Tennis players and coaches want to practise one stroke alone, without a partner to feed them. We want a portable tennis ball feeder that drops one ball at a time beside the player, to be hit after the bounce.

1. It takes standard tennis balls, 65.4 to 68.6 mm across and about 58 g, new or worn, and holds at least 75.
2. It releases single balls, never two together, at a pace the player can set between 10 and 15 a minute from across the court.
3. Each ball falls from about knee height (400 to 500 mm) and lands clear of the machine, within half a metre of it.
4. It clears an ordinary jam without help.
5. People will reach into the balls while it runs. Nothing may shear a finger, and a hand pressing down with 100 N must do no damage.
6. It runs 4 hours on a charge, away from mains. It recharges unattended from a household socket for two flat pins.
7. It lives on outdoor courts, in sun and the odd shower.
8. Standing, it is at most 950 mm high and 460 mm across, and weighs at most 4 kg empty. When full, it stays upright on ground sloping 10 degrees.
9. For the car it packs to at most 450 mm high and 460 mm across, with no more than one small key and no loose parts.
10. We need 10,000 a year. It sells in the lower middle of the market, so cost matters a good deal, in tooling as well as in each unit.
11. We are a plastics moulder with a small press shop. Our largest moulding machine takes parts up to 450 mm across, and assembly is by hand, with screwdrivers and a bench press.

## Design

## What a load of balls asks for

A 67 mm ball fills 0.157 litres, and loose balls fill about half the space they lie in. 75 balls therefore need some 24 litres. I plan for 85, which weigh 85 x 0.058 x 9.81 = 48 N. The ball only has to fall and bounce, so launch wheels would add motors and fast parts within reach of a hand, for a speed nobody asks for. A ball that rolls out of a port is enough.

## One cone, used twice

The machine must stand up to 950 mm high yet pack within 450. A straight hopper on a 262 mm bore would need about 440 mm of height for 75 balls. Even stood inside a conical stand it packs to nearly 470 mm, and the drum no longer fits inside. A folding tripod packs well, but adds hinges and a second set of tools.

I choose two identical cones, 345 mm high and 410 mm across the rim: one upright as hopper, one turned over as stand. One mould makes both, within the 450 mm machine limit. The hopper holds about 28 litres. Nested, the cones sit some 26 mm apart, and the drum with its rotor stands inside them, so the pack is about 370 mm high. The cones are PP with a 1.8 mm wall, light-stabilised for the sun.

## Letting out one ball

A funnel with a flap at a single hole is the simplest feeder, but balls arch over a hole of their own size. Even the 262 mm neck is only four balls wide, so the pile needs stirring anyway. A slow rotor both stirs and counts.

It has four pockets, 74 mm across for balls of up to 68.6. Six pockets on the same 90 mm radius would leave lobes of about 16 mm between them; four leave 53. Fifteen balls a minute then need 3.75 rpm.

The floor falls outward by 5 degrees, so each ball leans on the wall until its pocket meets the 75 mm port. A guard over that pocket stops a second ball from following. It falls 3 degrees to each side of a ridge, so that balls roll off it. A rubber horn stands 24 mm off the rotor's axis to break arches, and bends aside instead of jamming.

## Fingers in the pile

The rotor runs about 12 mm or more clear of the wall and the guard, so no edges pass close enough to shear. Its rim runs 3.4 mm above the floor, too low for a finger. Its flanks lean back 5 degrees, so they lift balls rather than wedge them.

The guard is 3 mm stainless steel. A hand pressing 100 N on its inner edge acts 64 mm from the ears: 6.4 N m on two 26 mm ears, less a 7.1 mm hole in each, gives about 113 MPa, against a yield of some 205. At 2 mm it would be about 255, past yield.

The guard's arms pass between the hopper's flange, 0.9 mm above them, and the rotor. The rotor's lobes are therefore 65 mm high: at 67 they would leave a finger only 11 mm under the arms. The ears' holes are pierced after bending, as the upper ones lie only 3 mm below a bend.

## Torque, and what carries the side load

If the whole pile dragged on the rotor at a friction of 0.5, it would take 48 N x 0.5 x 0.09 m = 2.2 N m. I buy a 1000:1 worm gearmotor rated at 2.5 N m and 6 rpm. Current is limited to 1 A, which gives 4.5 N m, or 40 N at a lobe's tip. The worm holds the rotor without a brake.

A 50 N push at the horn's tip acts 110 mm above the upper bearing and tilts the rotor with 5.5 N m. The gearbox bushes shouldn't see that. A turned aluminium hub therefore runs in two 6803 bearings, 38.5 mm apart, in a column of the deck. The upper one carries 5.5 / 0.0385 + 50 = 193 N, against a static rating near 900. The motor's D-shaped shaft slides into the hub and passes on torque only. Its steel plate floats 0.25 mm on two pegs until the shaft has centred it, and is then screwed tight.

## The drum and the deck

The drum is the outer body: ASA, because it stands in the sun, with a 2.5 mm wall. Two cores meet at an inner ledge, and two slides form the outside with its port and rear panel. The deck is one ABS moulding with floor, ball wall, bearing column and exit lip. It rests on the ledge. The hopper sits on its wall, and four posts of the bottom cover carry it from below, so the weight goes straight to the stand.

Rain that reaches the ledge meets a 7.5 mm dam and leaves by two slots in the drum's rear half. The column stands 26.5 mm above the floor, which keeps water and felt out of the gearbox.

At 10,000 a year, moulds pay for all the plastic parts, and dies for the guard, motor plate and battery strap. The horn is pressed in EPDM.

## Taking it apart

Six claws under the bottom cover pass notches in the stand's flange. A turn of 10.5 degrees locks them, and a latch drops in; a finger inside the stand frees it. Three M4 screws pin the hopper. Six turns back withdraw them 4.2 mm, enough to free it, while they stay in their captive nuts.

Remote and charger would lie loose in the pack, so a zipped nylon pouch hangs under the bottom cover on two screws, clear of the latch and the cover's own screws. Inside it measures 108 x 94 x 36 mm. The charger takes 58 x 88 x 28 mm with its blades, the 7 mm remote lies on top, and the lead goes beside them. In the pack the pouch reaches 19 mm below the drum, where the cones leave some 70.

## Power and wiring

Three lithium-ion cells give 11.1 V and 2 Ah. The charger's path stops each cell at 4.1 V, about nine tenths of full: 22 Wh x 0.9 / 4 W = 5 hours. Charging is allowed only between 2 and 45 C, by a circuit that works with the machine on or off. On a jam the controller sees the motor current rise, reverses for a second and tries again; after the third jam in a row it stays backed off. The program for this and for the pace is still to be written.

Switch, charge socket and lamp sit on one plate, wired on the bench. Three plugs with two, three and six ways can't be mixed up. All wires stay between deck and cover, and none crosses the rotating joint.

## Building and servicing

Hub, bearings, motor, board and battery go into the deck first. The switch plate is screwed into the drum, then the deck drops in and is screwed from below; rotor and guard follow from above, then the bottom cover, pouch, stand and hopper. With the stand off, four screws open the cover to battery and board.

## Check against the brief

- **Balls held:** met, about 85, or 28 x 0.5 / 0.169 = 83 of the largest, against 75.
- **Single balls:** to be tested. About one pocket in twenty may come round empty, so the beat isn't quite even.
- **Pace:** 20 a minute on a fresh pack. At 9.9 V the motor's 6 rpm drops to 4.95 rpm, against the 3.75 needed; to be tested under load. The range of the 433 MHz remote is also to be tested.
- **Drop height:** met, port centre at 450 mm, within 400 to 500. The bounce is low, a little over 0.2 m.
- **Landing:** to be tested. At roughly 0.3 m/s and 0.29 s of fall, the ball's centre lands about 90 mm beyond the port, and the foot reaches 69 mm. With a radius of 33.5 mm the ball clears the sloping stand by only a few millimetres, and a slow one may brush it. This is the tightest point of the layout; if balls touch, the drum needs a lip under the port.
- **Jams:** to be tested. Very grippy balls may jam repeatedly, and a last ball may stay balanced on the guard; the cures are a longer reversal and a steeper guard.
- **Fingers:** no shearing edges, but a thick finger can be squeezed, with 40 N at the rim and up to 78 N near the guard's inner edge; to be tested, and the current limit lowered if it hurts.
- **Hand load:** not met yet. The guard holds with the full 100 N on the middle of its inner edge: about 113 MPa, against a yield of some 205. A press on one corner may load a single ear with up to twice as much, 226 MPa, just past yield, so it needs wider ears or thicker sheet, and then a test. The drum's wall behind the ears and a rotor lobe under 100 N are to be worked out and tested.
- **Running time:** 5 hours at an average of 4 W, but only about 3 if the motor ran at its rated 0.6 A throughout; the average is to be tested, and above 5 W the pack must hold more. **Charging:** a 12.6 V charger with two flat pins, as asked. Unattended use isn't shown: charger and pack need safety approvals, and the charge circuit a fault test.
- **Sun and showers:** to be tested. The main switch and charge socket have no cap or seal in the model yet, and need them.
- **Size:** met, 835 mm by 410 mm, against 950 by 460. **Mass:** about 3.3 kg by estimate, to be weighed.
- **Slope:** met. Full, the centre of mass is about 580 mm up, so it tips at 19 degrees. A push at the top rim also tips it: on level ground 8.2 x 9.81 x 0.205 / 0.835 = 20 N when full, and only 8 N when empty, at 3.3 kg. This stays open: the buyer must say what push it has to stand, and the foot may need ballast.
- **Packing:** size met, about 370 mm by 410 mm against 450 by 460, with one hex key. But nothing in the model ties drum and cones together in the pack, so they are loose parts until a strap or catch is added. The pouch under the bottom cover holds remote and charger, at a small cost in each unit.
- **Volume and tooling:** the moulded plastic and stamped parts suit the maker's shops; the hub, horn, pouch, board and soldering need outside suppliers. Cost isn't worked out.

design.py (build123d, millimetres) builds the pieces and their assembly, and ends with product, the parts list, where each made piece names the folder of its shop programs. Its other words: bodies: what moves as one, the first standing still; joins: how the copies of a body hold; joints: a tree, each at 0 in the pose drawn; after: joints that move first; loose: taken away before the rest moves; flexible: thin and springy; cables: drawn only; order: each copy with the way it comes from, and how far; show: about six seconds of the product at work; beside: lies by the product; prop: only held or worked on; carries: the load of its use; yearly: how many are made in a year; spec: the ratings, loads, sizes and flows of such a product; turn: leaves its place by turning; drives: what moves each axis; tools: tool points with their payload. Part 1 of 2:

FILE: design.py
"""Hourglass ball feeder: two like cones on a drum, in which a four-pocket rotor lets one ball at a time roll out of the port."""

from functools import cache
from math import asin, copysign, cos, degrees, hypot, radians, sin, tan

from build123d import *


HEIGHT = 835
BALL_D = 67  # ITF tennis ball
DRAFT_DEG = 0.6
DRAFT = tan(radians(DRAFT_DEG))
FRONT, REAR = 270, 90  # bearings about Z, from +X

# Cone, from its small end: upright it is the hopper, turned over the stand
CONE_H, CONE_LEAN = 345, 10.5
CONE_WALL = 1.8
RIM_R, RIM_EDGE, RIM_LAND, RIM_SLOPE, FLARE_R = 205, 2.2, 2, 18, 5
NECK_R, NECK_H, NECK_FLANGE_R = 132.8, 18, 125.5
NOTCH_R, NOTCH_DEG, NOTCH_OFF, NECK_HOLE_D = 129.5, 12, 20, 5  # notches in the flange, one each side of every hole
HOPPER_Z = HEIGHT - CONE_H

# Drum, from its lower lip
DRUM_Z, DRUM_H, WAIST_R = 321, 187, 134.2
DRUM_WALL = 2.5
LIP_R, LIP_EDGE_R, SHOULDER_R, SHOULDER_H, LOWER_COLLAR_H, UPPER_COLLAR_H = 141.3, 0.8, 140.2, 2.5, 23, 21
BAND_Z, BAND_H, BAND_R = 84, 12, 135.9
PORT_D, PORT_Z = 75, 129
LUG_R, LUG_H, LUG_ZS = 140, 19, (32, 154.5)
LUG_W, LUG_CORE = 14, (2.6, 12)
STRAKE_AT, STRAKE_R, STRAKE_W = FRONT + 60, 136.1, 3
COLLAR_SCREWS, COLLAR_SCREW_Z = 3, 178
PORT_SCREW_ANGLE, PORT_SCREW_Z, PORT_SCREW_PITCH, PORT_SCREW_SLANT = 21, 148.5, 12.5, 40
LEDGE_Z, LEDGE_T, LEDGE_R, FOOT_R, FOOT_W = 81, 3, 122.4, 107, 17
DAM_R, DAM_H, SCUPPER_X, SCUPPER = 124, 7.5, 92, (16, 4.5)  # the ledge is a gutter that drains outside
DRUM_RIBS, DRUM_RIB_AT, RIB_T, NECK_PLAY = 12, 15, 1.5, 0.6  # the play takes the scatter of the cone's shrinkage
TOWER_W, NUT_AF, NUT_H, NUT_SEAT_R = 10.2, 7, 3.2, 138  # pockets for M4 nuts, ISO 4032
KEY_W, KEY_H, EAR_FLAT = 2, 6, 0.8
PANEL_Y, PANEL_W, PANEL_TOP, PANEL_Z, WINDOW = 135.5, 66, 72, 53, (43, 25)

# Switch plate, from the middle of the face that lies behind the drum's window
SWITCH_PLATE, PLATE_SCREW_PITCH, PLATE_BOSS_H, PLATE_LIP, WINDOW_PLAY = (59, 30, 2), 51, 7, 1.2, 0.2
SWITCH_XY, JACK_XY, LAMP_XY = (8, 0), (-11.5, -4), (-11.5, 7.5)
SWITCH_HOLE, JACK_HOLE, LAMP_HOLE = (19.2, 12.9), 8.2, 5.1  # KCD1 rocker, M8 barrel socket, 5 mm lamp

# Deck, from the drum's ledge
DECK_Z = DRUM_Z + LEDGE_Z
DECK_H = HOPPER_Z - DECK_Z
DECK_WALL, LINER_R, LINER_WALL, LINER_DRAFT = 2.5, 124.7, 2.2, 1
FLOOR_FALL, PLATFORM_R, PLATFORM_Z = 5, 40, 19
EXIT_R, EXIT_W, GUARD_NOTCH_W, PEG_H, PEG_PLAY = 131, 80, 128, 4, 0.3
BEARING, INNER_RING_D, OUTER_RING_D = (17, 26, 5), 19.9, 20.4  # ball bearing 6803
SEAT_GRIP, STEM_GRIP, STEM_PLAY = 0.12, 0.01, 0.01  # both outer rings and the upper inner ring are tight, the lower one slides on
COLUMN_R, COLUMN_FOOT, COLUMN_TOP, ABUTMENT_R, BUTTRESS_R = 15.3, 2, 45.5, 12, 50
SPOKE_T, RING_RIB_R, DECK_RIB_Z, CRADLE_Z = 1.9, 39, -4, -11
FIXINGS, FIXING_R, DECK_FIXING_AT, COVER_FIXING_AT = 4, 114, 30, 60
CLIP_X, CLIP_Y, CLIP_Z, CLIP_W, CLIP_SLOT = 66, 50, -18, 10, (2, 8)

# Motor plate; it floats on its pegs until the shaft has centred the gearbox in the hub
MOUNT_T, MOUNT_FIXING_R, MOUNT_EDGE, MOUNT_CORNER_R, MOUNT_PEG_Y, MOUNT_PEG_D, MOUNT_FLOAT = 1.5, 32, 6, 3, 27, 3, 0.25

# Gearmotor, from the middle of its shaft on the mounting face; 5840 worm gearbox
MOTOR_Z = DECK_RIB_Z - MOUNT_T
GEARBOX, GEARBOX_X = (58, 40, 34), 9
GEARBOX_HOLES, BUSH_D, BUSH_H = (40, 28), 14, 3
CAN_D, CAN_L, CAN_Y, CAN_Z, TAB_PITCH = 31, 57, 4, -17.5, 18
SHAFT_D, SHAFT_L, SHAFT_FLAT, SHAFT_PLAY = 8, 28, 7, 0.03
TAB_X = GEARBOX_X + GEARBOX[0] / 2 + CAN_L + 4
CHOKE_L = 14

# Hub, from its lower end; it runs in the deck's two bearings and takes only torque from the shaft, by a D-shaped bore
HUB_END, HUB_SHOULDER_D, HUB_SHOULDER_H, HUB_FLANGE_D, HUB_FLANGE_T, HUB_CHAMFER, HUB_ROOT_R = 3.5, 19.6, 1.5, 40, 11, 0.5, 0.6
HUB_SLOT_W, HUB_SLOT_DEPTH, HUB_SCREW_PITCH, HUB_D_LENGTH, HUB_BORE_D = 12.8, 3, 28, 24, 9
GROOVE_D, GROOVE_W, CIRCLIP_T, END_FLOAT = 16.2, 1.1, 1, 0.1  # DIN 471 for 17 mm
HUB_Z = DECK_Z + COLUMN_FOOT - HUB_END
HUB_SEAT_Z = HUB_END + COLUMN_TOP - COLUMN_FOOT
HUB_TIGHT_Z = HUB_SEAT_Z - BEARING[2]
HUB_H = HUB_SEAT_Z + HUB_SHOULDER_H + HUB_FLANGE_T
GROOVE_ZS = (HUB_END - END_FLOAT - GROOVE_W, HUB_SEAT_Z - GROOVE_W)  # for the circlip, and as the shoulder's relief

# Rotor, from the lower edge of its rim, which follows the floor 3.4 above it. Its flanks lean back, so that they lift the balls
# rather than wedge them, and it runs a finger's thickness (12) clear of the wall and the guard.
ROTOR_Z, ROTOR_R, ROTOR_H, ROTOR_WALL, ROTOR_LEAN, ROTOR_EDGE_R, LOBE_CORNER_R = 418, 113, 65, 2, 5, 4, 10
POCKETS, POCKET_D, POCKET_R = 4, 74, 90  # across at the ball's middle
CROWN_R, CROWN_H, CROWN_TIP_R = 45, 30, 5
STIRRER_T, STIRRER_R = 2.2, 34
WELL_W, WELL_WALL, WELL_CORNER_R, WELL_FLOOR, WEB_T = 12.6, 1.7, 3, 3, 2.2
WELL_Z = HUB_Z + HUB_H - HUB_SLOT_DEPTH - ROTOR_Z
CROWN_TOP = ROTOR_H + CROWN_H * (1 - CROWN_TIP_R / CROWN_R)

# Horn, from the floor of its cup in the crown; off centre, it breaks the arches that balls build, and bends aside at 40 to 60 N
HORN_Y, HORN_Z, HORN_D, HORN_TIP_D, HORN_L = 24, 61, 18, 16.4, 76
HORN_STEM_D, HORN_BARB, HORN_BARB_L, HORN_BORE, HORN_BORE_TOP = 11, 0.8, 5, 6, 14

# Guard, from the underside of its ridge on the centre line; it falls to both sides, so that no ball stays on it.
# Its arms slope down under the hopper's flange to the ears.
GUARD_Z, GUARD_T, GUARD_BEND_R, GUARD_FALL = 500, 3, 2, 3
GUARD_INNER, GUARD_W, GUARD_CORNER_R = 58, 84, 14
ARM_SLOPE, ARM_DROP = 35, 15.5
EAR_ANGLE, EAR_W, EAR_L, EAR_CORNER_R, EAR_NECK = 22, 26, 41, 3, 4
STANDOFF_D, STANDOFF_L = 7.1, 6  # M4 self-clinching standoff

# Bottom cover, from the stand's flange
COVER_R, COVER_WALL, COVER_RIM_H, COVER_RIB_H, COVER_RING_R = 131.6, 2.2, 12, 5, 30
POST_D, POST_BORE, POST_TOP, GUSSET_R, GUSSET_H = 12.4, 8.4, 3, 88, 32
VENT_R, VENT, VENT_AT = 72, (24, 3), 15
SPIGOT_R, CLAW_R, CLAW_T, CLAW_DEG, STOP_DEG, CLAW_PLAY = 125, 129, 3, 11, 1, 0.2  # the stand's bayonet
LATCH_ROOT, LATCH_TIP, LATCH_W, LATCH_SLOT, LATCH_TOOTH, LATCH_TAB_R = 90, 127.8, 19, 1.5, 1.6, 116
TWIST = NOTCH_DEG / 2 + CLAW_DEG / 2 - STOP_DEG
POST_H = DECK_Z - CONE_H

# Pouch that keeps remote and charger in the pack, from its back, which lies on the cover's ribs
POUCH, POUCH_WALL, POUCH_CORNER_R, POUCH_EDGE_R, POUCH_ZIP = (110, 96, 38), 1, 10, 2, 0.6
POUCH_TABS, POUCH_TAB_R, POUCH_SCREW_PITCH, POUCH_BOSS_H = (144, 16), 5, 132, 4

# Battery, its pad and its strap
BATTERY, BATTERY_X, CRADLE_PLAY = (56, 68, 19), -72, 0.3  # three 18650 cells side by side
PAD, PAD_CORNER_R, PAD_SQUEEZED = (16, 54, 3), 2, 2  # the strap squeezes it by a third
STRAP_W, STRAP_T, STRAP_BEND_R, STRAP_PITCH, STRAP_END, STRAP_CORNER_R = 16, 1.5, 1.5, 88, 6, 3
STRAP_DEPTH = BATTERY[2] + PAD_SQUEEZED
STRAP_INSIDE = BATTERY[1] + 1

# Control board, parts downward; its connectors are JST XH, as (ways, x, y, angle)
BOARD, BOARD_CORNER_R, BOARD_HOLES, BOARD_HOLE_D, BOARD_Y, BOARD_Z = (66, 44, 1.6), 2, (58, 36), 3.2, 83, 2
XH_PITCH, XH_SOCKET_H, XH_PLUG_TOP, PIN_HOLE_D = 2.5, 7, 9.8, 1
SOCKETS = {"battery": (3, 27.5, 4, 90), "panel": (6, -6, 17, 0), "motor": (2, -27.5, 4, 90)}
ANTENNA_XY, WIRE_D = (21, -18), 1.5

# Holes for M4 and for thread-forming screws of 2.9 and 3.5
M4_CLEAR = 4.5
SMALL_PILOT, SMALL_CLEAR, SMALL_BOSS = 2.3, 3.2, 6
LARGE_PILOT, LARGE_CLEAR, LARGE_BOSS = 2.8, 3.9, 7.2

# Remote and charger, which lie beside the stand; the keys as (y, diameter)
REMOTE, CHARGER = (40, 86, 6), (40, 72, 28)
REMOTE_KEYS, BLADE_PITCH, LEAD_X = ((22, 14), (3, 9), (-7, 9)), 12.7, 8  # NEMA 1-15 blades
BLADE_PAD, CHARGER_SEAM_X, RELIEF_RIBS, RELIEF_PITCH = (1.5, 28, 20), 15, 5, 2.2

UP = (Align.CENTER, Align.CENTER, Align.MIN)
DOWN = (Align.CENTER, Align.CENTER, Align.MAX)


def outline(corners, plane=Plane.XY):
    """A face through (u, v) corners; a third number rounds that corner."""
    with BuildSketch() as sketch:
        Polygon(*[corner[:2] for corner in corners], align=None)
        for u, v, *radius in corners:
            if radius:
                fillet(sketch.vertices().sort_by_distance((u, v, 0))[0], radius[0])
    return plane * sketch.sketch


def turned(corners, start=0, end=360):
    """The solid that (r, z) corners sweep about Z, from one bearing to another."""
    with BuildPart() as part:
        revolve(outline(corners, Plane.XZ.rotated((0, 0, start))), Axis.Z, end - start)
    return part.part


def both_sides(half):
    """The corners of a symmetric outline, from those on its +u side."""
    return half + [(-u, *rest) for u, *rest in half[::-1]]


def rib(corners, thick, root, tip):
    """A rib through (x, z) corners, so thick at the height of its root and drafted toward its tip."""
    with BuildPart() as part:
        extrude(outline(corners, Plane.XZ), thick, both=True)
        for side in (1, -1):
            split(bisect_by=Plane((0, side * thick / 2, root), z_dir=(0, side, copysign(DRAFT, tip - root))), keep=Keep.BOTTOM)
    return part.part


def post(d, tip, root):
    """A round boss or core pin, d across at the height of its tip and drafted toward its root."""
    return turned([(0, tip), (d / 2, tip), (d / 2 + abs(root - tip) * DRAFT, root), (0, root)])


def pilot_hole(d, mouth, floor):
    """The cored hole for a thread-forming screw that comes from below, with its lead-in."""
    return turned([(0, mouth - 1), (d / 2 + 0.5, mouth - 1), (d / 2 + 0.5, mouth), (d / 2 + 0.05, mouth + 0.6), (d / 2 - 0.1, floor), (0, floor)])


def radial(bearing, r, z):
    """A place on the wall: its Z points outward and its Y up."""
    return Rot(0, 0, bearing) * Plane((r, 0, z), x_dir=(0, 1, 0), z_dir=(1, 0, 0)).location


def level_on(face, bearing, z):
    """The place on a flat of the wall that lies at this bearing and height, with its X level."""
    here = face.intersect(Axis((0, 0, z), (cos(radians(bearing)), sin(radians(bearing)), 0)))
    return Plane(here, x_dir=Vector(0, 0, 1).cross(face.z_dir), z_dir=face.z_dir).location


def neck_r(z):
    return NECK_R + (z - NECK_H) * (DRAFT if z < NECK_H else tan(radians(CONE_LEAN)))


def drum_r(z):
    return WAIST_R + abs(z - LEDGE_Z) * DRAFT


def bore_r(z):
    return drum_r(z) - DRUM_WALL


def floor_z(r):
    return PLATFORM_Z - max(r - PLATFORM_R, 0) * tan(radians(FLOOR_FALL))


def liner_r(z):
    return LINER_R + z * tan(radians(LINER_DRAFT))


# Places that several pieces share
COLLAR_BEARINGS = [REAR + 360 / COLLAR_SCREWS * k for k in range(COLLAR_SCREWS)]
NECK_HOLE_Z = DRUM_Z + COLLAR_SCREW_Z - HOPPER_Z
NECK_HOLES = [radial(bearing, neck_r(NECK_HOLE_Z), NECK_HOLE_Z) for bearing in COLLAR_BEARINGS]
NOTCHES = [Rot(0, 0, bearing + side * NOTCH_OFF) for bearing in COLLAR_BEARINGS for side in (1, -1)]
CLAWS = [notch.inverse() for notch in NOTCHES]  # the stand is the cone turned over
LATCH = CLAWS[-2] * Rot(0, 0, TWIST + NOTCH_DEG / 2 - degrees(asin((LATCH_W / 2 + 0.4) / NECK_FLANGE_R)))
COLLAR_SEAT_R = LIP_R - (LIP_R - SHOULDER_R) * (DRUM_H - COLLAR_SCREW_Z - 3) / UPPER_COLLAR_H
COLLAR_SEATS = [radial(bearing, COLLAR_SEAT_R, COLLAR_SCREW_Z) for bearing in COLLAR_BEARINGS]
GUARD_TIP = (DRAFT_DEG - GUARD_FALL * sin(radians(EAR_ANGLE))) / cos(radians(EAR_ANGLE))  # so that its ears lean with the wall
GUARD_PLACE = Pos(0, 0, GUARD_Z - DRUM_Z) * Rot(GUARD_TIP, 0, 0)
GUARD_HALVES = {side: Pos(0, 0, -GUARD_BEND_R) * Rot(0, side * GUARD_FALL, 0) * Pos(0, 0, GUARD_BEND_R) for side in (1, -1)}
EAR_R = bore_r(GUARD_Z - DRUM_Z) - EAR_FLAT
EARS = {side: Plane(GUARD_PLACE * half * radial(FRONT + side * EAR_ANGLE, EAR_R, 0)) for side, half in GUARD_HALVES.items()}
EAR_HOLES = [level_on(ear, FRONT + side * PORT_SCREW_ANGLE, PORT_SCREW_Z) * Rot(0, 0, side * PORT_SCREW_SLANT) * Pos(end * PORT_SCREW_PITCH / 2, 0)
             for side, ear in EARS.items() for end in (-1, 1)]
PORT_SEATS = [hole * Pos(0, 0, EAR_FLAT + DRUM_WALL) for hole in EAR_HOLES]
PANEL = radial(REAR, PANEL_Y, PANEL_Z)
PANEL_T = DRUM_WALL - (PANEL_TOP - DRUM_WALL - PANEL_Z) * DRAFT
PANEL_BACK = PANEL * Pos(0, 0, -PANEL_T) * Rot(-DRAFT_DEG, 0, 0)
PLATE_FIXINGS = [Pos(side * PLATE_SCREW_PITCH / 2, 0) for side in (1, -1)]
DECK_FIXINGS = PolarLocations(FIXING_R, FIXINGS, DECK_FIXING_AT).locations
COVER_FIXINGS = PolarLocations(FIXING_R, FIXINGS, COVER_FIXING_AT).locations
MOTOR_FIXINGS = [Pos(GEARBOX_X, 0) * place for place in GridLocations(*GEARBOX_HOLES, 2, 2)]
MOUNT_X, MOUNT_Y = MOUNT_FIXING_R * cos(radians(COVER_FIXING_AT)), MOUNT_FIXING_R * sin(radians(COVER_FIXING_AT))  # on four of the spokes
MOUNT_FIXINGS = GridLocations(2 * MOUNT_X, 2 * MOUNT_Y, 2, 2).locations
MOUNT_PEGS = [Pos(0, side * MOUNT_PEG_Y) for side in (1, -1)]
BOARD_FIXINGS = [Pos(0, BOARD_Y) * place for place in GridLocations(*BOARD_HOLES, 2, 2)]
STRAP_FIXINGS = [Pos(BATTERY_X, side * STRAP_PITCH / 2) for side in (1, -1)]
ROTOR_FIXINGS = [Pos(side * HUB_SCREW_PITCH / 2, 0) for side in (1, -1)]
POUCH_FIXINGS = [Pos(side * POUCH_SCREW_PITCH / 2, 0) for side in (1, -1)]
SOCKET_PLACES = {name: Pos(x, y, BOARD[2]) * Rot(0, 0, angle) for name, (_, x, y, angle) in SOCKETS.items()}


def pin_xs(ways):
    return [(k - (ways - 1) / 2) * XH_PITCH for k in range(ways)]


def make_cone(drilled=True):
    """Either cone serves as hopper or stand: the notches sit on the deck's pegs, or pass the claws of the bottom cover."""
    rise = tan(radians(RIM_SLOPE))
    knee = CONE_H - RIM_EDGE - (RIM_R - neck_r(CONE_H)) * rise
    inner_knee = CONE_H - (RIM_R - RIM_LAND - neck_r(CONE_H) + CONE_WALL) * rise
    with BuildPart() as cone:
        revolve(outline([
            (NECK_FLANGE_R, 0), (neck_r(0) - 0.7, 0), (neck_r(1), 1), (NECK_R, NECK_H), (neck_r(knee), knee, FLARE_R),
            (RIM_R - 0.5, CONE_H - RIM_EDGE), (RIM_R, CONE_H - RIM_EDGE + 0.7), (RIM_R, CONE_H - 0.5), (RIM_R - 0.5, CONE_H), (RIM_R - RIM_LAND, CONE_H),
            (neck_r(inner_knee) - CONE_WALL, inner_knee, FLARE_R + CONE_WALL), (NECK_R - CONE_WALL, NECK_H),
            (neck_r(CONE_WALL) - CONE_WALL, CONE_WALL + 0.5), (neck_r(0) - CONE_WALL - 0.5, CONE_WALL), (NECK_FLANGE_R, CONE_WALL)], Plane.XZ), Axis.Z)
        notch = turned([(LEDGE_R, -1), (NOTCH_R, -1), (NOTCH_R, CONE_WALL + 1), (LEDGE_R, CONE_WALL + 1)], -NOTCH_DEG / 2, NOTCH_DEG / 2)
        notch = notch.fillet(1, notch.edges().filter_by(Axis.Z))
        with Locations(NOTCHES):
            add(notch, mode=Mode.SUBTRACT)
        if drilled:
            with Locations(NECK_HOLES):
                Cylinder(NECK_HOLE_D / 2, 4 * CONE_WALL, mode=Mode.SUBTRACT)
    return cone.part


@cache
def drum_bore():
    """The plain room inside the drum, with the recess behind the rear panel."""
    low, high = LOWER_COLLAR_H - 1.5, DRUM_H - UPPER_COLLAR_H + 1.5
    with BuildPart() as room:
        revolve(outline([
            (0, 0), (LIP_R - DRUM_WALL, 0), (SHOULDER_R - DRUM_WALL, low, 0.6), (bore_r(low + SHOULDER_H), low + SHOULDER_H), (bore_r(LEDGE_Z), LEDGE_Z),
            (bore_r(high - SHOULDER_H), high - SHOULDER_H), (SHOULDER_R - DRUM_WALL, high, 0.6), (LIP_R - DRUM_WALL, DRUM_H), (0, DRUM_H)], Plane.XZ), Axis.Z)
        with BuildSketch(Plane.XY.offset(PANEL_TOP - DRUM_WALL)):
            with Locations((0, PANEL_Y - DRUM_WALL)):
                RectangleRounded(PANEL_W - 2 * DRUM_WALL, 20, 1, align=(Align.CENTER, Align.MAX))
        extrude(amount=DRUM_WALL + 10 - PANEL_TOP, taper=-DRAFT_DEG)
    return room.part


def screw_tower():
    """A pocket in the upper collar that keeps a nut. The screw stays in it, and its tip stands in the hopper's hole as a pin."""
    shoulder, top, face = DRUM_H - UPPER_COLLAR_H, DRUM_H - 2, NECK_R + NECK_PLAY
    floor, back, rest = shoulder + 2, NUT_SEAT_R - NUT_H - 0.1, COLLAR_SCREW_Z - NUT_AF / 2 / cos(radians(30))
    with BuildPart() as tower:
        revolve(outline([
            (face - 0.1, shoulder - 1), (SHOULDER_R - 1, shoulder + 1.5), (SHOULDER_R - 1, top), (face + 0.7, top), (face + 0.1, top - 1.5)], Plane.XZ), Axis.Z)
        add(rib([(LEDGE_R, 0), (LIP_R, 0), (LIP_R, DRUM_H), (LEDGE_R, DRUM_H)], TOWER_W, top, DRUM_H), mode=Mode.INTERSECT)
        lean = (DRUM_H - floor) * DRAFT
        pocket = [(back + 0.05, floor), (NUT_SEAT_R - 0.05, floor), (NUT_SEAT_R - 0.05 + lean, DRUM_H), (back + 0.05 - lean, DRUM_H)]
        add(rib(pocket, NUT_AF + 0.15, floor, 0), mode=Mode.SUBTRACT)
        add(rib([(back - 0.5, floor - 1), (NUT_SEAT_R + 0.5, floor - 1), (NUT_SEAT_R + 0.5, rest), (back - 0.5, rest)], 1.3, floor, top))
    return tower.part


def scuppers():
    """Two slots in the rear half of the wall, from the gutter's floor to the outside."""
    with BuildPart() as slots:
        with BuildSketch(Plane.XZ.offset(-80)):
            with Locations([(side * SCUPPER_X, LEDGE_Z - 0.1) for side in (1, -1)]):
                RectangleRounded(*SCUPPER, 1, align=(Align.CENTER, Align.MIN))
        extrude(amount=-40, taper=-DRAFT_DEG)
        add(drum_bore(), mode=Mode.SUBTRACT)
    return slots.part


def make_drum(drilled=True):
    low, high = LOWER_COLLAR_H, DRUM_H - UPPER_COLLAR_H
    under = LEDGE_Z - LEDGE_T
    with BuildPart() as drum:
        # Body, collars and middle band
        revolve(outline([
            (0, 0), (LIP_R, 0, LIP_EDGE_R), (SHOULDER_R, low, 2), (drum_r(low + SHOULDER_H), low + SHOULDER_H, 1), (WAIST_R, LEDGE_Z),
            (drum_r(BAND_Z), BAND_Z), (BAND_R, BAND_Z + 1.2, 1), (BAND_R, BAND_Z + BAND_H - 2, 1.5), (drum_r(BAND_Z + BAND_H), BAND_Z + BAND_H),
            (drum_r(high - SHOULDER_H), high - SHOULDER_H, 1), (SHOULDER_R, high, 1.5), (LIP_R, DRUM_H, LIP_EDGE_R), (0, DRUM_H)], Plane.XZ), Axis.Z)
        # Two lugs on the left
        with BuildSketch(Plane.XZ):
            with Locations([(-LUG_R, z) for z in LUG_ZS]):
                RectangleRounded(12, LUG_H, 1.5, align=(Align.MIN, Align.CENTER))
        extrude(amount=LUG_W / 2, both=True, taper=2)
        with BuildSketch(Plane.XZ.offset(LUG_W / 2 - 2.5)):  # cored from the rear
            with Locations([(-LUG_R + 3.3, z + 0.5) for z in LUG_ZS]):
                Rectangle(*LUG_CORE)
        extrude(amount=-LUG_W, taper=-DRAFT_DEG, mode=Mode.SUBTRACT)
        # Upright rib on the right; its rear flank slopes so that the slide draws off
        strake = [(WAIST_R - 1, -STRAKE_W / 2 - 0.5), (STRAKE_R, -STRAKE_W / 2, 0.5), (STRAKE_R, STRAKE_W / 2, 2), (WAIST_R - 1, STRAKE_W / 2 + 7)]
        extrude(outline(strake, Plane.XY.offset(low).rotated((0, 0, STRAKE_AT))), high - low)
        # Rear panel
        with BuildSketch(Plane.XZ.offset(-PANEL_Y)):
            with Locations((0, PANEL_TOP)):
                RectangleRounded(PANEL_W, PANEL_TOP - low + 4, 3, align=(Align.CENTER, Align.MAX))
        extrude(amount=8, taper=-10)
        add(drum_bore(), mode=Mode.SUBTRACT)
        # Ledge and feet that carry the deck; the dam guides it in, and keeps rain in the gutter
        crest = LEDGE_Z + DAM_H
        add(turned([(LEDGE_R, under), (WAIST_R - 1, under), (WAIST_R - 1, LEDGE_Z), (DAM_R, LEDGE_Z), (DAM_R - 0.1, crest - 1), (DAM_R - 0.7, crest),
                    (LEDGE_R + 0.1, crest), (LEDGE_R, LEDGE_Z)]))
        add(scuppers(), mode=Mode.SUBTRACT)
        with BuildSketch(Plane.XY.offset(under)):
            with PolarLocations(FOOT_R, FIXINGS, DECK_FIXING_AT):
                RectangleRounded(LEDGE_R + 6 - FOOT_R, FOOT_W, 3, align=(Align.MIN, Align.CENTER))
        extrude(amount=LEDGE_T)
        gusset = rib([(FOOT_R + 4, under + 1), (FOOT_R + 4, under - 1), (WAIST_R - 1, under - 16), (WAIST_R - 1, under + 1)], RIB_T, under, 0)
        with PolarLocations(0, FIXINGS, DECK_FIXING_AT), GridLocations(0, FOOT_W - 4, 1, 2):
            add(gusset)
        with Locations(DECK_FIXINGS):
            Cylinder(LARGE_CLEAR / 2, DRUM_H, align=UP, mode=Mode.SUBTRACT)
        # Ribs that centre the stand and the hopper, and the deck's key
        neck = NECK_R + NECK_PLAY
        ribs = [
            rib([(neck - 0.2, low + 1), (neck, 8), (neck + 3, 1), (SHOULDER_R - 1, 1), (SHOULDER_R - 1, low - 1)], RIB_T, low, 0),
            rib([(neck - 0.2, high - 1), (neck, DRUM_H - 5), (neck + 1.5, DRUM_H - 2), (SHOULDER_R - 1, DRUM_H - 2), (SHOULDER_R - 1, high + 1)], RIB_T, high, DRUM_H)]
        with PolarLocations(0, DRUM_RIBS, DRUM_RIB_AT):
            add(ribs)
        key = rib([(DAM_R - 1, LEDGE_Z - 1), (DAM_R - 1, LEDGE_Z + KEY_H), (LINER_R + 2, LEDGE_Z + KEY_H), (LINER_R + 2.5, LEDGE_Z - 1)], KEY_W, LEDGE_Z, DRUM_H)
        add(key, rotation=(0, 0, REAR))
        tower = screw_tower()
        with PolarLocations(0, COLLAR_SCREWS, REAR):
            add(tower)
        # Flats for the guard's ears
        with Locations([level_on(ear, FRONT + side * EAR_ANGLE, LEDGE_Z - 1) for side, ear in EARS.items()]):
            Box(EAR_W + 8, high - LEDGE_Z - 0.5, 1.5, align=(Align.CENTER, Align.MIN, Align.MIN))
        # Port
        with Locations(radial(FRONT, LIP_R, PORT_Z)):
            Cone(PORT_D / 2 - 0.1, PORT_D / 2 + 0.1, 17, align=DOWN, mode=Mode.SUBTRACT)
        # Window and screw holes for the switch plate
        with BuildSketch(Plane(PANEL)):
            RectangleRounded(*WINDOW, 2)
            with Locations(PLATE_FIXINGS):
                Circle(SMALL_CLEAR / 2)
        extrude(amount=-2 * DRUM_WALL, mode=Mode.SUBTRACT)
        if drilled:
            with Locations(COLLAR_SEATS + PORT_SEATS):
                Cylinder(M4_CLEAR / 2, 24, mode=Mode.SUBTRACT)
    return drum.part


def make_switch_plate():
    """It carries switch, charge socket and lamp, which are wired on the bench; its lip stands in the drum's window."""
    w, h, t = SWITCH_PLATE
    lip = [size - 2 * WINDOW_PLAY for size in WINDOW]
    with BuildPart() as plate:
        with BuildSketch():
            RectangleRounded(w, h, 3)
        extrude(amount=-t)
        with BuildSketch():
            RectangleRounded(*lip, 2)
            RectangleRounded(*(size - 2 * PLATE_LIP for size in lip), 1, mode=Mode.SUBTRACT)
        extrude(amount=t)
        chamfer(plate.faces().sort_by(Axis.Z)[-1].outer_wire().edges(), 0.4)
        with Locations(PLATE_FIXINGS):
            add(post(SMALL_BOSS, -t - PLATE_BOSS_H, -1))
            add(Rot(180, 0, 0) * pilot_hole(SMALL_PILOT, 0, t + PLATE_BOSS_H), mode=Mode.SUBTRACT)
        with BuildSketch():
            with Locations(SWITCH_XY):
                Rectangle(*SWITCH_HOLE)
            for middle, d in ((JACK_XY, JACK_HOLE), (LAMP_XY, LAMP_HOLE)):
                with Locations(middle):
                    Circle(d / 2)
        extrude(amount=-t, mode=Mode.SUBTRACT)
    return plate.part


def deck_notch():
    """The gap in the deck's wall at the port. It widens in steps, and the guard's two upper standoffs lie in the corners of the second step."""
    sill, r = floor_z(EXIT_R) - 1, STANDOFF_D / 2
    lower, upper = (hole.position - Vector(0, 0, LEDGE_Z) for hole in EAR_HOLES[:2])
    outer_x = lambda hole: hole.X + r / cos(radians(EAR_ANGLE)) - (EAR_R - LINER_R - LINER_WALL - 1.6) * sin(radians(EAR_ANGLE))
    step, seat, stop = lower.Z - r - 2, upper.Z - r, outer_x(upper) + 0.1
    side = [(EXIT_W / 2, sill), (EXIT_W / 2 + (step - sill) * tan(radians(3)), step), (outer_x(lower) + 1, step), (outer_x(lower) + 1.3, seat),
            (stop, seat), (stop + 0.1, upper.Z + 1), (stop + 2, upper.Z + 4), (GUARD_NOTCH_W / 2, upper.Z + 4), (GUARD_NOTCH_W / 2 + 2, DECK_H + 6)]
    with BuildPart() as notch:
        extrude(outline(both_sides(side), Plane.XZ.offset(100)), 80, dir=(0, -1, 0))
    return notch.part


def hopper_peg():
    """A tab on top of the deck's wall that fills a notch of the hopper's flange, and so brings its holes to the collar screws."""
    inner, outer, top = liner_r(DECK_H), liner_r(DECK_H) + LINER_WALL, DECK_H + PEG_H
    half = inner * sin(radians(NOTCH_DEG / 2)) - PEG_PLAY
    with BuildPart() as peg:
        add(turned([(inner, DECK_H), (outer, DECK_H), (outer - 0.05, DECK_H + CONE_WALL), (outer - 0.8, top), (inner + 0.2, top)], -NOTCH_DEG, NOTCH_DEG))
        extrude(outline(both_sides([(half, DECK_H - 1), (half - 0.05, DECK_H + CONE_WALL), (half - 3, top + 1)]), Plane.YZ), LIP_R, both=True, mode=Mode.INTERSECT)
    return peg.part


def make_deck():
    seat, inside, core = (BEARING[1] - SEAT_GRIP) / 2, PLATFORM_Z - 1, COLUMN_R - 1
    under = lambda r: floor_z(r) - DECK_WALL
    mid_floor = turned([(0, -30), (LINER_R + 1, -30), (LINER_R + 1, floor_z(LINER_R + 1) - 1), (PLATFORM_R, inside), (0, inside)])
    cradle = [size + 2 * CRADLE_PLAY for size in BATTERY[:2]]
    spokes = [place for start in (DECK_FIXING_AT, COVER_FIXING_AT) for place in PolarLocations(0, FIXINGS, start)]
    with BuildPart() as below:
        # Battery cradle, notched for the strap, with two ribs that the pack lies on
        with BuildSketch(Plane.XY.offset(CRADLE_Z)):
            with Locations((BATTERY_X, 0)):
                RectangleRounded(cradle[0] + 2.4, cradle[1] + 2.4, 2.2)
        extrude(amount=inside - CRADLE_Z, taper=-DRAFT_DEG)
        with BuildSketch(Plane.XY.offset(CRADLE_Z)):
            with Locations((BATTERY_X, 0)):
                RectangleRounded(*cradle, 1)
        extrude(amount=inside - CRADLE_Z, taper=DRAFT_DEG, mode=Mode.SUBTRACT)
        gap = both_sides([(STRAP_W / 2 + 1.5, CRADLE_Z - 1), (STRAP_W / 2 + 0.3, DECK_RIB_Z)])
        extrude(Pos(BATTERY_X, 0) * outline(gap, Plane.XZ), BATTERY[1], both=True, mode=Mode.SUBTRACT)
        reach = cradle[0] / 2 + 0.5
        with Locations((BATTERY_X, 0)), GridLocations(0, BATTERY[1] / 2, 1, 2):
            add(rib([(-reach, DECK_RIB_Z), (reach, DECK_RIB_Z), (reach, inside), (-reach, inside)], RIB_T, inside, 0))
        # Ring and spokes, which carry the column's load to the fixings
        add(turned([(RING_RIB_R - 0.65, COLUMN_FOOT), (RING_RIB_R + 0.65, COLUMN_FOOT), (RING_RIB_R + 0.85, inside), (RING_RIB_R - 0.85, inside)]))
        spoke = rib([(core, COLUMN_FOOT), (RING_RIB_R - 2, COLUMN_FOOT), (RING_RIB_R + 4, DECK_RIB_Z), (FOOT_R - 15, DECK_RIB_Z), (FOOT_R - 1, 1), (LEDGE_R - 1.5, 1),
                     (LEDGE_R - 0.7, inside), (core, inside)], SPOKE_T, inside, 0)
        with Locations(spokes):
            add(spoke)
        with PolarLocations(0, 2, REAR):
            add(rib([(core, COLUMN_FOOT), (RING_RIB_R, COLUMN_FOOT), (RING_RIB_R, inside), (core, inside)], RIB_T, inside, 0))
        # Bosses, and the motor plate's pegs
        for places, d, tip in ((MOUNT_FIXINGS, LARGE_BOSS, DECK_RIB_Z), (DECK_FIXINGS + COVER_FIXINGS, LARGE_BOSS, 0), (BOARD_FIXINGS, SMALL_BOSS, BOARD_Z), (STRAP_FIXINGS, SMALL_BOSS, DECK_RIB_Z)):
            with Locations(places):
                add(post(d, tip, inside))
        r, tip = MOUNT_PEG_D / 2, MOTOR_Z - 2
        with Locations(MOUNT_PEGS):
            add(turned([(0, tip), (r - 0.6, tip), (r - 0.02, tip + 1.5), (r + 0.22, inside), (0, inside)]))
        # Slotted clip for the motor's leads
        slot, depth = CLIP_SLOT[0] / 2, CLIP_Z + CLIP_SLOT[1]
        finger = [(slot, depth), (slot + 0.1, CLIP_Z + 1), (slot + 1, CLIP_Z), (CLIP_W / 2, CLIP_Z), (CLIP_W / 2 + 1, inside)]
        with Locations(Pos(CLIP_X, CLIP_Y) * Rot(0, 0, 90)):
            add(rib(both_sides(finger), 2.2, inside, CLIP_Z))
        add(mid_floor, mode=Mode.INTERSECT)
    with BuildPart() as floor:
        # Column with a bearing's seat at each end, and falling floor; at the port it runs on as a lip
        low, high = COLUMN_FOOT + BEARING[2], COLUMN_TOP - BEARING[2]
        revolve(outline([
            (seat, low), (seat, COLUMN_FOOT + 0.4), (seat + 0.4, COLUMN_FOOT), (COLUMN_R, COLUMN_FOOT), (COLUMN_R + 0.2, under(0)), (PLATFORM_R, under(0)),
            (EXIT_R, under(EXIT_R)), (EXIT_R, floor_z(EXIT_R)), (PLATFORM_R, PLATFORM_Z), (COLUMN_R + 0.3, PLATFORM_Z, 0.6), (COLUMN_R, COLUMN_TOP),
            (seat + 0.4, COLUMN_TOP), (seat, COLUMN_TOP - 0.4), (seat, high), (ABUTMENT_R - (high - low) * DRAFT, high), (ABUTMENT_R, low)], Plane.XZ), Axis.Z)
        # A buttress over each spoke
        with Locations(spokes):
            add(rib([(core, inside), (core, COLUMN_TOP - 1), (COLUMN_R + 3, COLUMN_TOP - 1), (BUTTRESS_R, PLATFORM_Z + 1), (BUTTRESS_R + 0.5, inside - 1)], SPOKE_T, inside, COLUMN_TOP))
        with BuildSketch():
            Circle(LINER_R + 1.5)
            Rectangle(EXIT_W + 1, 2 * EXIT_R, align=(Align.CENTER, Align.MAX))
        extrude(amount=DECK_H, mode=Mode.INTERSECT)
    with BuildPart() as deck:
        # Wall that guides the balls and carries the hopper, and its skirt
        foot = floor_z(LINER_R)
        revolve(outline([
            (LINER_R + 0.3, 0), (LINER_R + LINER_WALL - 0.5, 0), (liner_r(0.5) + LINER_WALL, 0.5), (liner_r(DECK_H) + LINER_WALL, DECK_H), (liner_r(DECK_H), DECK_H),
            (liner_r(foot + 1), foot + 1), (LINER_R - 1.5, foot - 0.5), (LINER_R - 1.5, foot - 1.8), (LINER_R + 0.2, foot - 3.3)], Plane.XZ), Axis.Z)
        add(deck_notch(), mode=Mode.SUBTRACT)
        add(floor.part)
        add(below.part)
        peg = hopper_peg()
        with Locations(NOTCHES):
            add(peg)
        # Screw holes, and the notch for the drum's key
        for places, d, mouth in ((MOUNT_FIXINGS, LARGE_PILOT, DECK_RIB_Z), (DECK_FIXINGS + COVER_FIXINGS, LARGE_PILOT, 0), (BOARD_FIXINGS, SMALL_PILOT, BOARD_Z), (STRAP_FIXINGS, SMALL_PILOT, DECK_RIB_Z)):
            for place in places:
                add(place * pilot_hole(d, mouth, floor_z(place.position.length) - 2), mode=Mode.SUBTRACT)
        keyway = [(KEY_W / 2 + 1, -0.5), (KEY_W / 2 + 0.3, 1), (KEY_W / 2 + 0.2, KEY_H + 0.5)]
        extrude(outline(both_sides(keyway), Plane.XZ.offset(-LEDGE_R)), 6, dir=(0, 1, 0), mode=Mode.SUBTRACT)
    return deck.part


def mount_outline():
    back, front, side = MOUNT_X + MOUNT_EDGE, GEARBOX_X + GEARBOX_HOLES[0] / 2 + MOUNT_EDGE, MOUNT_Y + MOUNT_EDGE
    half = [(front, GEARBOX[1] / 2), (back, side), (-back, side)]
    return [(x, y, MOUNT_CORNER_R) for x, y in half + [(x, -y) for x, y in half[::-1]]]


def mount_holes():
    """The motor plate's holes as (places, diameter): the gearbox's collar and screws, its own screws, and the deck's pegs."""
    return [([Pos()], BUSH_D + 0.2), (MOTOR_FIXINGS, M4_CLEAR), (MOUNT_FIXINGS, LARGE_CLEAR + 2 * MOUNT_FLOAT), (MOUNT_PEGS, MOUNT_PEG_D + 2 * MOUNT_FLOAT)]


def make_motor_plate():
    with BuildPart() as plate:
        extrude(outline(mount_outline()), MOUNT_T, dir=(0, 0, 1))
        for places, d in mount_holes():
            with Locations(places):
                Cylinder(d / 2, MOUNT_T, align=UP, mode=Mode.SUBTRACT)
    return plate.part


@cache
def rotor_body(inset):
    """The rotor's pocketed disc and crown, so far inside its skin."""
    slope = CROWN_H / CROWN_R
    sunk = inset * hypot(1, slope)
    pocket = POCKET_D - 2 * (BALL_D / 2 - 1.5) * tan(radians(ROTOR_LEAN))
    with BuildPart() as body:
        with BuildSketch():
            Circle(ROTOR_R - inset)
            with PolarLocations(POCKET_R + ROTOR_R / 2, POCKETS):
                SlotCenterToCenter(ROTOR_R, pocket + 2 * inset, mode=Mode.SUBTRACT)
            fillet([v for v in vertices() if abs(hypot(v.X, v.Y) - ROTOR_R + inset) < 0.01], LOBE_CORNER_R - inset)
        extrude(amount=ROTOR_H - inset, taper=ROTOR_LEAN)
        fillet(body.faces().sort_by(Axis.Z)[-1].edges(), ROTOR_EDGE_R - inset)
        tip = ROTOR_H + CROWN_H - sunk
        revolve(outline([(0, ROTOR_H - 4), (CROWN_R + (2 - sunk) / slope, ROTOR_H - 4), (CROWN_R + (2 - sunk) / slope, ROTOR_H - 2),
                         (CROWN_TIP_R, tip - CROWN_TIP_R * slope, 6 - inset), (0, tip - CROWN_TIP_R * slope)], Plane.XZ), Axis.Z)
    return body.part


def horn_cup(outset):
    """The horn's cup in the crown, so far outside its bore."""
    return Pos(0, HORN_Y) * post(HORN_D + 2 * outset, HORN_Z - outset, ROTOR_H + CROWN_H)


def under_rotor(reach):
    """The cone, parallel to the deck's floor, on which the rotor's walls end; out to a radius."""
    edge = lambda r: (r, (ROTOR_R - r) * tan(radians(FLOOR_FALL)))
    return turned([(0, -ROTOR_H), (reach, -ROTOR_H), edge(reach), edge(PLATFORM_R), (0, edge(PLATFORM_R)[1])])


def well(inset, floor):
    """A square screw well of the rotor from its floor up, so far inside its skin."""
    with BuildPart() as part:
        with BuildSketch(Plane.XY.offset(floor)):
            RectangleRounded(WELL_W - 2 * inset, WELL_W - 2 * inset, WELL_CORNER_R - inset)
        extrude(amount=ROTOR_H + CROWN_H - floor, taper=-DRAFT_DEG)
    return part.part


@cache
def rotor_hollow():
    """The room under the rotor's skin, between its wells and webs."""
    top, pilot, reach = CROWN_TOP, HUB_FLANGE_D / 2 + 0.5, POCKET_R - POCKET_D / 2
    with BuildPart() as hollow:
        add(rotor_body(ROTOR_WALL))
        # Screw wells, whose flats drive on the flanks of the hub's slot
        with Locations(ROTOR_FIXINGS):
            add(well(0, WELL_Z), mode=Mode.SUBTRACT)
        add(horn_cup(ROTOR_WALL), mode=Mode.SUBTRACT)
        # One web runs through both wells and steps down round the hub's flange; one crosses each well and stands on the flange
        seat = WELL_Z + HUB_SLOT_DEPTH + 0.1
        along = [(HUB_SCREW_PITCH / 2, WELL_Z + 1), (HUB_SCREW_PITCH / 2, WELL_Z), (pilot, WELL_Z), (pilot + 0.1, WELL_Z - 3), (pilot + 1, WELL_Z - 4), (pilot + 6, WELL_Z - 4), (reach, WELL_Z + 8), (reach, top)]
        across = [(pilot - 4, seat), (reach + 3, seat - 14), (reach + 3, top)]
        add(rib(both_sides(along), WEB_T, top, 0), mode=Mode.SUBTRACT)
        with Locations([place * Rot(0, 0, 90) for place in ROTOR_FIXINGS]):
            add(rib(both_sides(across), WEB_T + 0.3, top, 0), mode=Mode.SUBTRACT)
        # A web along each lobe
        start = hypot(HUB_SCREW_PITCH / 2, HUB_SCREW_PITCH / 2)
        with PolarLocations(0, POCKETS, 180 / POCKETS):
            add(rib([(start, seat + 1), (start + 3, seat + 1), (reach, seat - 18), (ROTOR_R, seat - 8), (ROTOR_R, top), (start, top)], WEB_T + 0.3, top, 0), mode=Mode.SUBTRACT)
    return hollow.part


def make_rotor():
    top = CROWN_TOP
    with BuildPart() as rotor:
        add(rotor_body(0))
        # Stirring ribs on the crown; they end well inside the guard
        stirrer = rib([(CROWN_TIP_R + 3, ROTOR_H - 1), (CROWN_TIP_R + 3, top - 3), (STIRRER_R, top - 3, 10), (CROWN_R + 4, ROTOR_H - 1)], STIRRER_T, ROTOR_H - 1, top)
        with PolarLocations(0, POCKETS, 180 / POCKETS):
            add(stirrer)
        add([rotor_hollow(), under_rotor(ROTOR_R + 1)], mode=Mode.SUBTRACT)
        with Locations(ROTOR_FIXINGS):
            add(well(WELL_WALL, WELL_Z + WELL_FLOOR), mode=Mode.SUBTRACT)
            Cylinder(M4_CLEAR / 2, top, align=UP, mode=Mode.SUBTRACT)
        add(horn_cup(0), mode=Mode.SUBTRACT)
        with Locations((0, HORN_Y, HORN_Z)):
            Cylinder(HORN_STEM_D / 2, ROTOR_WALL, align=DOWN, mode=Mode.SUBTRACT)
    return rotor.part


def make_horn():
    """A rubber finger; the barb of its hollow stem snaps through the floor of its cup."""
    stem, tip, bore, end = HORN_STEM_D / 2, HORN_TIP_D / 2, HORN_BORE / 2, -ROTOR_WALL - HORN_BARB_L
    with BuildPart() as horn:
        revolve(outline([
            (bore, end), (stem - 1, end), (stem + HORN_BARB, -ROTOR_WALL - 1), (stem + HORN_BARB, -ROTOR_WALL), (stem, -ROTOR_WALL), (stem, 0),
            (HORN_D / 2, 0), (tip, HORN_L, tip - 1), (0, HORN_L), (0, HORN_BORE_TOP), (bore - 0.3, HORN_BORE_TOP, 2)], Plane.XZ), Axis.Z)
    return horn.part


def make_hub():
    c, stem, shoulder, flange, under = HUB_CHAMFER, (BEARING[0] - STEM_PLAY) / 2, HUB_SHOULDER_D / 2, HUB_FLANGE_D / 2, HUB_H - HUB_FLANGE_T
    mouth, bore, tight = SHAFT_D / 2 + c, HUB_BORE_D / 2, (BEARING[0] + STEM_GRIP) / 2
    with BuildPart() as hub:
        revolve(outline([
            (0, mouth), (mouth, 0), (stem - c, 0), (stem, c), (stem, HUB_TIGHT_Z - c), (tight, HUB_TIGHT_Z), (tight, HUB_SEAT_Z),
            (shoulder, HUB_SEAT_Z), (shoulder, under, HUB_ROOT_R), (flange - c, under), (flange, under + c),
            (flange, HUB_H - c), (flange - c, HUB_H), (bore, HUB_H), (bore, HUB_D_LENGTH), (0, HUB_D_LENGTH - bore * tan(radians(20)))], Plane.XZ), Axis.Z)
        for z in GROOVE_ZS:
            add(turned([(GROOVE_D / 2, z), (shoulder, z), (shoulder, z + GROOVE_W), (GROOVE_D / 2, z + GROOVE_W)]), mode=Mode.SUBTRACT)
        with BuildSketch():  # for the gearmotor's 8 mm D shaft
            Circle(SHAFT_D / 2)
            with Locations((0, SHAFT_D / 2 - SHAFT_FLAT)):
                Rectangle(SHAFT_D, SHAFT_D, align=(Align.CENTER, Align.MAX), mode=Mode.SUBTRACT)
        extrude(amount=HUB_D_LENGTH, mode=Mode.SUBTRACT)
        with Locations((0, 0, HUB_H)):
            Box(HUB_FLANGE_D + 2, HUB_SLOT_W, HUB_SLOT_DEPTH, align=DOWN, mode=Mode.SUBTRACT)
        with Locations([place * Pos(0, 0, under) for place in ROTOR_FIXINGS]):
            Cylinder(4 / 2, HUB_FLANGE_T, align=UP, mode=Mode.SUBTRACT)  # M4
    return hub.part


# Out from the centre line: where the top of the guard's plate meets the slope of an arm, and where the bend there begins
ARM_KNEE = EAR_R - (ARM_DROP + GUARD_T) / tan(radians(ARM_SLOPE))
ARM_ROOT = ARM_KNEE - (GUARD_BEND_R + GUARD_T) * tan(radians(ARM_SLOPE / 2))


def ear_point(across, out):
    """Where a point of the right ear lies in the guard's plate: across the ear, and out from the centre line."""
    a = radians(EAR_ANGLE)
    return out * sin(a) + across * cos(a), across * sin(a) - out * cos(a)


def guard_edge(ear_end):
    """The right half of the guard's outline from the front to the rear, with the ear's corners as given."""
    root = ARM_ROOT - EAR_NECK
    return [(*ear_point(-EAR_W / 2, root), 1.5), *ear_end, (*ear_point(EAR_W / 2, root), 6), (GUARD_W / 2, -GUARD_INNER, GUARD_CORNER_R)]


def make_guard():
    t, r, start = GUARD_T, GUARD_BEND_R, ARM_ROOT - 1
    edge = guard_edge([ear_point(across, start) for across in (-EAR_W / 2, EAR_W / 2)])
    front = edge[0][1]
    arm = [(start, t), (ARM_KNEE, t, r + t), (EAR_R, -ARM_DROP, r + t), (EAR_R, -EAR_L), (EAR_R - t, -EAR_L),
           (EAR_R - t, -ARM_DROP - t * tan(radians(45 - ARM_SLOPE / 2)), r), (ARM_KNEE - t * tan(radians(ARM_SLOPE / 2)), 0, r), (start, 0)]
    with BuildPart() as half:
        extrude(outline(arm, Plane.XZ.rotated((0, 0, FRONT + EAR_ANGLE))), EAR_W / 2, both=True)
        fillet(half.edges().group_by(Axis.Z)[0].sort_by(SortBy.LENGTH)[:2], EAR_CORNER_R)
        extrude(outline([(0, front), *edge, (0, -GUARD_INNER)]), GUARD_T, dir=(0, 0, 1))
    with BuildPart() as guard:
        # The ridge, and a half on each side of it
        crease = outline([(front, 0), (-GUARD_INNER, 0), (-GUARD_INNER, GUARD_T), (front, GUARD_T)], Plane.YZ)
        revolve(GUARD_HALVES[-1] * crease, Axis((0, 0, -GUARD_BEND_R), (0, 1, 0)), 2 * GUARD_FALL)
        add(GUARD_HALVES[1] * half.part)
        mirror(GUARD_HALVES[1] * half.part, Plane.YZ)
        with Locations([GUARD_PLACE.inverse() * hole for hole in EAR_HOLES]):
            Cylinder(STANDOFF_D / 2, 4 * GUARD_T, mode=Mode.SUBTRACT)
    return guard.part

def claw_window():
    """The opening in the cover over a claw, down to the claw's catch face and its lead-in."""
    catch, top, half = -CONE_WALL - CLAW_PLAY, COVER_WALL + 1, CLAW_R * sin(radians(CLAW_DEG / 2))
    with BuildPart() as window:
        add(turned([(SPIGOT_R, catch - 2), (CLAW_R + 0.2, catch - 2), (CLAW_R + 0.3, top), (SPIGOT_R - 0.1, top)], -CLAW_DEG / 2, CLAW_DEG / 2 - STOP_DEG))
        extrude(outline([(-half - 1, catch - 1.2), (4 - half, catch), (half, catch), (half, top), (-half - 1, top)], Plane.YZ), LIP_R, both=True, mode=Mode.INTERSECT)
    return window.part


def make_cover():
    """The stand's notches pass six claws, and its flange turns above them to their stops. A latch then drops into one notch,
    until a finger inside the stand presses its tab."""
    top, inner, ribs, spigot = COVER_WALL, COVER_R - COVER_WALL, -COVER_RIB_H, SPIGOT_R - COVER_WALL
    catch = -CONE_WALL - CLAW_PLAY
    with BuildPart() as cover:
        revolve(outline([(0, 0), (COVER_R, 0), (COVER_R - 0.15, COVER_RIM_H - 1), (COVER_R - 0.8, COVER_RIM_H), (inner + 0.15, COVER_RIM_H), (inner, top), (0, top)], Plane.XZ), Axis.Z)
        # Spigot and ribs underneath
        add(turned([(spigot, 1), (spigot + 0.1, ribs), (SPIGOT_R - 0.7, ribs), (SPIGOT_R - 0.1, ribs + 1), (SPIGOT_R - 0.03, 1)]))
        add(turned([(COVER_RING_R - 0.6, ribs), (COVER_RING_R + 0.6, ribs), (COVER_RING_R + 0.7, top - 1), (COVER_RING_R - 0.7, top - 1)]))
        with PolarLocations(0, 2 * FIXINGS, COVER_FIXING_AT + 90 / FIXINGS):
            add(rib([(COVER_RING_R, ribs), (spigot + 1, ribs), (spigot + 1, top - 1), (COVER_RING_R, top - 1)], 1.3, top, 0))
        # Screw posts with their gussets
        gusset = [(GUSSET_R - 0.2, top - 1), (inner + 1, top - 1), (inner + 1, COVER_RIM_H - 1), (FIXING_R + 5, top + GUSSET_H), (FIXING_R - 5, top + GUSSET_H), (GUSSET_R, top + 1)]
        with PolarLocations(0, FIXINGS, COVER_FIXING_AT):
            add(rib(gusset, SPOKE_T, top, POST_H))
        with Locations(COVER_FIXINGS):
            add(post(POST_D, POST_H, top - 1))
            add(post(POST_BORE, POST_H - POST_TOP, ribs), mode=Mode.SUBTRACT)
            Cylinder(LARGE_CLEAR / 2, POST_H, align=UP, mode=Mode.SUBTRACT)
        # Bosses for the pouch's screws
        with Locations(POUCH_FIXINGS):
            add(post(SMALL_BOSS, ribs, top - 1))
            add(post(SMALL_BOSS, top + POUCH_BOSS_H, 1))
            add(pilot_hole(SMALL_PILOT, ribs, top + POUCH_BOSS_H - 2), mode=Mode.SUBTRACT)
        # Claws, each with a stop at its heel
        claw = turned([(spigot + 1, catch - CLAW_T), (CLAW_R - 0.8, catch - CLAW_T), (CLAW_R - 0.05, catch - CLAW_T + 1), (CLAW_R, catch), (CLAW_R - 0.6, catch), (CLAW_R - 0.55, 1), (spigot + 1, 1)],
                      -CLAW_DEG / 2, CLAW_DEG / 2)
        window = claw_window()
        with Locations(CLAWS):
            add(claw)
            add(window, mode=Mode.SUBTRACT)
        # Latch: a tongue cut free in the floor, with a square tooth and a tab
        with BuildSketch(Plane.XY.offset(ribs)):
            with Locations(LATCH * Pos(LATCH_ROOT, 0)):
                RectangleRounded(LIP_R - LATCH_ROOT, LATCH_W + 2 * LATCH_SLOT, 0.7, align=(Align.MIN, Align.CENTER))
            Circle(inner - 0.1, mode=Mode.INTERSECT)
        extrude(amount=top - ribs, mode=Mode.SUBTRACT)
        tongue = [(LATCH_ROOT - 1, 0), (LATCH_TAB_R - 0.9, 0), (LATCH_TAB_R - 0.7, ribs), (LATCH_TAB_R + 0.7, ribs), (LATCH_TAB_R + 0.9, 0), (SPIGOT_R, 0),
                  (SPIGOT_R + 0.1, -LATCH_TOOTH), (LATCH_TIP - 0.1, -LATCH_TOOTH), (LATCH_TIP, 0), (LATCH_TIP - 0.05, top), (LATCH_ROOT - 1, top)]
        with Locations(LATCH):
            add(rib(tongue, LATCH_W, 0, ribs))
        # Vents
        with BuildSketch(Plane.XY.offset(top)):
            with PolarLocations(VENT_R, 2 * FIXINGS, VENT_AT), GridLocations(0, 3 * VENT[1], 1, 2):
                SlotOverall(*VENT)
        extrude(amount=-COVER_WALL, mode=Mode.SUBTRACT)
    return cover.part


def make_strap():
    t, r, inside, end = STRAP_T, STRAP_BEND_R, STRAP_INSIDE / 2, STRAP_PITCH / 2 + STRAP_END
    lower = [(inside + t, -STRAP_DEPTH - t, r + t), (inside + t, -t, r), (end, -t), (end, 0), (inside, 0, r + t), (inside, -STRAP_DEPTH, r)]
    with BuildPart() as strap:
        extrude(outline(both_sides(lower), Plane.YZ), STRAP_W / 2, both=True)
        ends = strap.edges().filter_by(Axis.Z).group_by(Axis.Y)
        fillet(ends[0] + ends[-1], STRAP_CORNER_R)
        with Locations((0, -STRAP_PITCH / 2), (0, 0), (0, STRAP_PITCH / 2)):  # two screws, and the die's pilot
            Cylinder(SMALL_CLEAR / 2, 4 * STRAP_DEPTH, mode=Mode.SUBTRACT)
    return strap.part


def make_pad():
    with BuildPart() as pad:
        with BuildSketch():
            RectangleRounded(*PAD[:2], PAD_CORNER_R)
        extrude(amount=PAD[2])
    return pad.part


def make_board():
    with BuildPart() as board:
        with BuildSketch():
            RectangleRounded(*BOARD[:2], BOARD_CORNER_R)
            with GridLocations(*BOARD_HOLES, 2, 2):
                Circle(BOARD_HOLE_D / 2, mode=Mode.SUBTRACT)
            for ways, x, y, angle in SOCKETS.values():
                with Locations(Pos(x, y) * Rot(0, 0, angle)), Locations([(pin, 0) for pin in pin_xs(ways)]):
                    Circle(PIN_HOLE_D / 2, mode=Mode.SUBTRACT)
            with Locations(ANTENNA_XY):
                Circle(PIN_HOLE_D / 2, mode=Mode.SUBTRACT)
        extrude(amount=BOARD[2])
    return board.part


# Bought parts


def make_gearmotor():
    """Worm gearbox with its can motor, end cap and two solder tabs."""
    face = GEARBOX_X + GEARBOX[0] / 2
    with BuildPart() as case:
        with BuildSketch():
            with Locations((GEARBOX_X, 0)):
                RectangleRounded(*GEARBOX[:2], 3)
        extrude(amount=-GEARBOX[2])
        Cylinder(BUSH_D / 2, BUSH_H, align=UP)
        chamfer(case.edges().group_by(Axis.Z)[-1], 0.4)
        with Locations((0, 0, -GEARBOX[2])):
            Cylinder(BUSH_D / 2, 1.5, align=DOWN)
            with Locations((GEARBOX_X, 0)), GridLocations(GEARBOX[0] - 9, GEARBOX[1] - 9, 2, 2):
                Cylinder(2.7, 1.8, align=DOWN)
        with Locations(Plane((face, CAN_Y, CAN_Z), z_dir=(1, 0, 0)).location):
            add(turned([(0, -1), (CAN_D / 2, -1), (CAN_D / 2, CAN_L - 3), (CAN_D / 2 - 0.7, CAN_L - 3), (CAN_D / 2 - 0.7, CAN_L, 1), (5, CAN_L), (5, CAN_L + 2, 1), (0, CAN_L + 2)]))
        with Locations([(face + CAN_L, CAN_Y, CAN_Z + side * TAB_PITCH / 2) for side in (1, -1)]):
            Box(TAB_X + 2 - face - CAN_L, 0.5, 2.8, align=(Align.MIN, Align.MAX, Align.CENTER))
        with Locations((0, 0, 4 - GEARBOX[2])):
            Cylinder(SHAFT_D / 2 + SHAFT_PLAY / 2, 2 * GEARBOX[2], align=UP, mode=Mode.SUBTRACT)
        with Locations(MOTOR_FIXINGS):
            Cylinder(4 / 2, 9, align=DOWN, mode=Mode.SUBTRACT)
    return case.part


def make_output_shaft():
    r = (SHAFT_D - SHAFT_PLAY) / 2
    with BuildPart() as shaft:
        add(turned([(0, 4 - GEARBOX[2]), (r, 4 - GEARBOX[2]), (r, SHAFT_L - 0.5), (r - 0.5, SHAFT_L), (0, SHAFT_L)]))
        with Locations((0, SHAFT_D / 2 - SHAFT_FLAT + SHAFT_PLAY / 2, SHAFT_L)):
            Box(SHAFT_D, 2, SHAFT_L - BUSH_H, align=(Align.CENTER, Align.MAX, Align.MAX), mode=Mode.SUBTRACT)
    return shaft.part


def make_inner_ring():
    bore, outside, width = BEARING[0] / 2, INNER_RING_D / 2, BEARING[2]
    return turned([(bore, 0), (outside, 0), (outside, width), (bore, width)])


def make_outer_ring():  # with the balls and seals
    bore, outside, width = OUTER_RING_D / 2, BEARING[1] / 2, BEARING[2]
    return turned([(bore, 0), (outside - 0.3, 0), (outside, 0.3), (outside, width - 0.3), (outside - 0.3, width), (bore, width)])


def make_circlip():
    with BuildPart() as circlip:
        with BuildSketch():
            with Locations((0, 0.5)):
                Circle(GROOVE_D / 2 + 1.8)
            with Locations((0, -GROOVE_D / 2 - 1.6)), GridLocations(4.8, 0, 2, 1):
                Circle(2)
                Circle(0.85, mode=Mode.SUBTRACT)
            Circle(GROOVE_D / 2, mode=Mode.SUBTRACT)
            Rectangle(1.2, GROOVE_D, align=(Align.CENTER, Align.MAX), mode=Mode.SUBTRACT)
        extrude(amount=CIRCLIP_T)
    return circlip.part
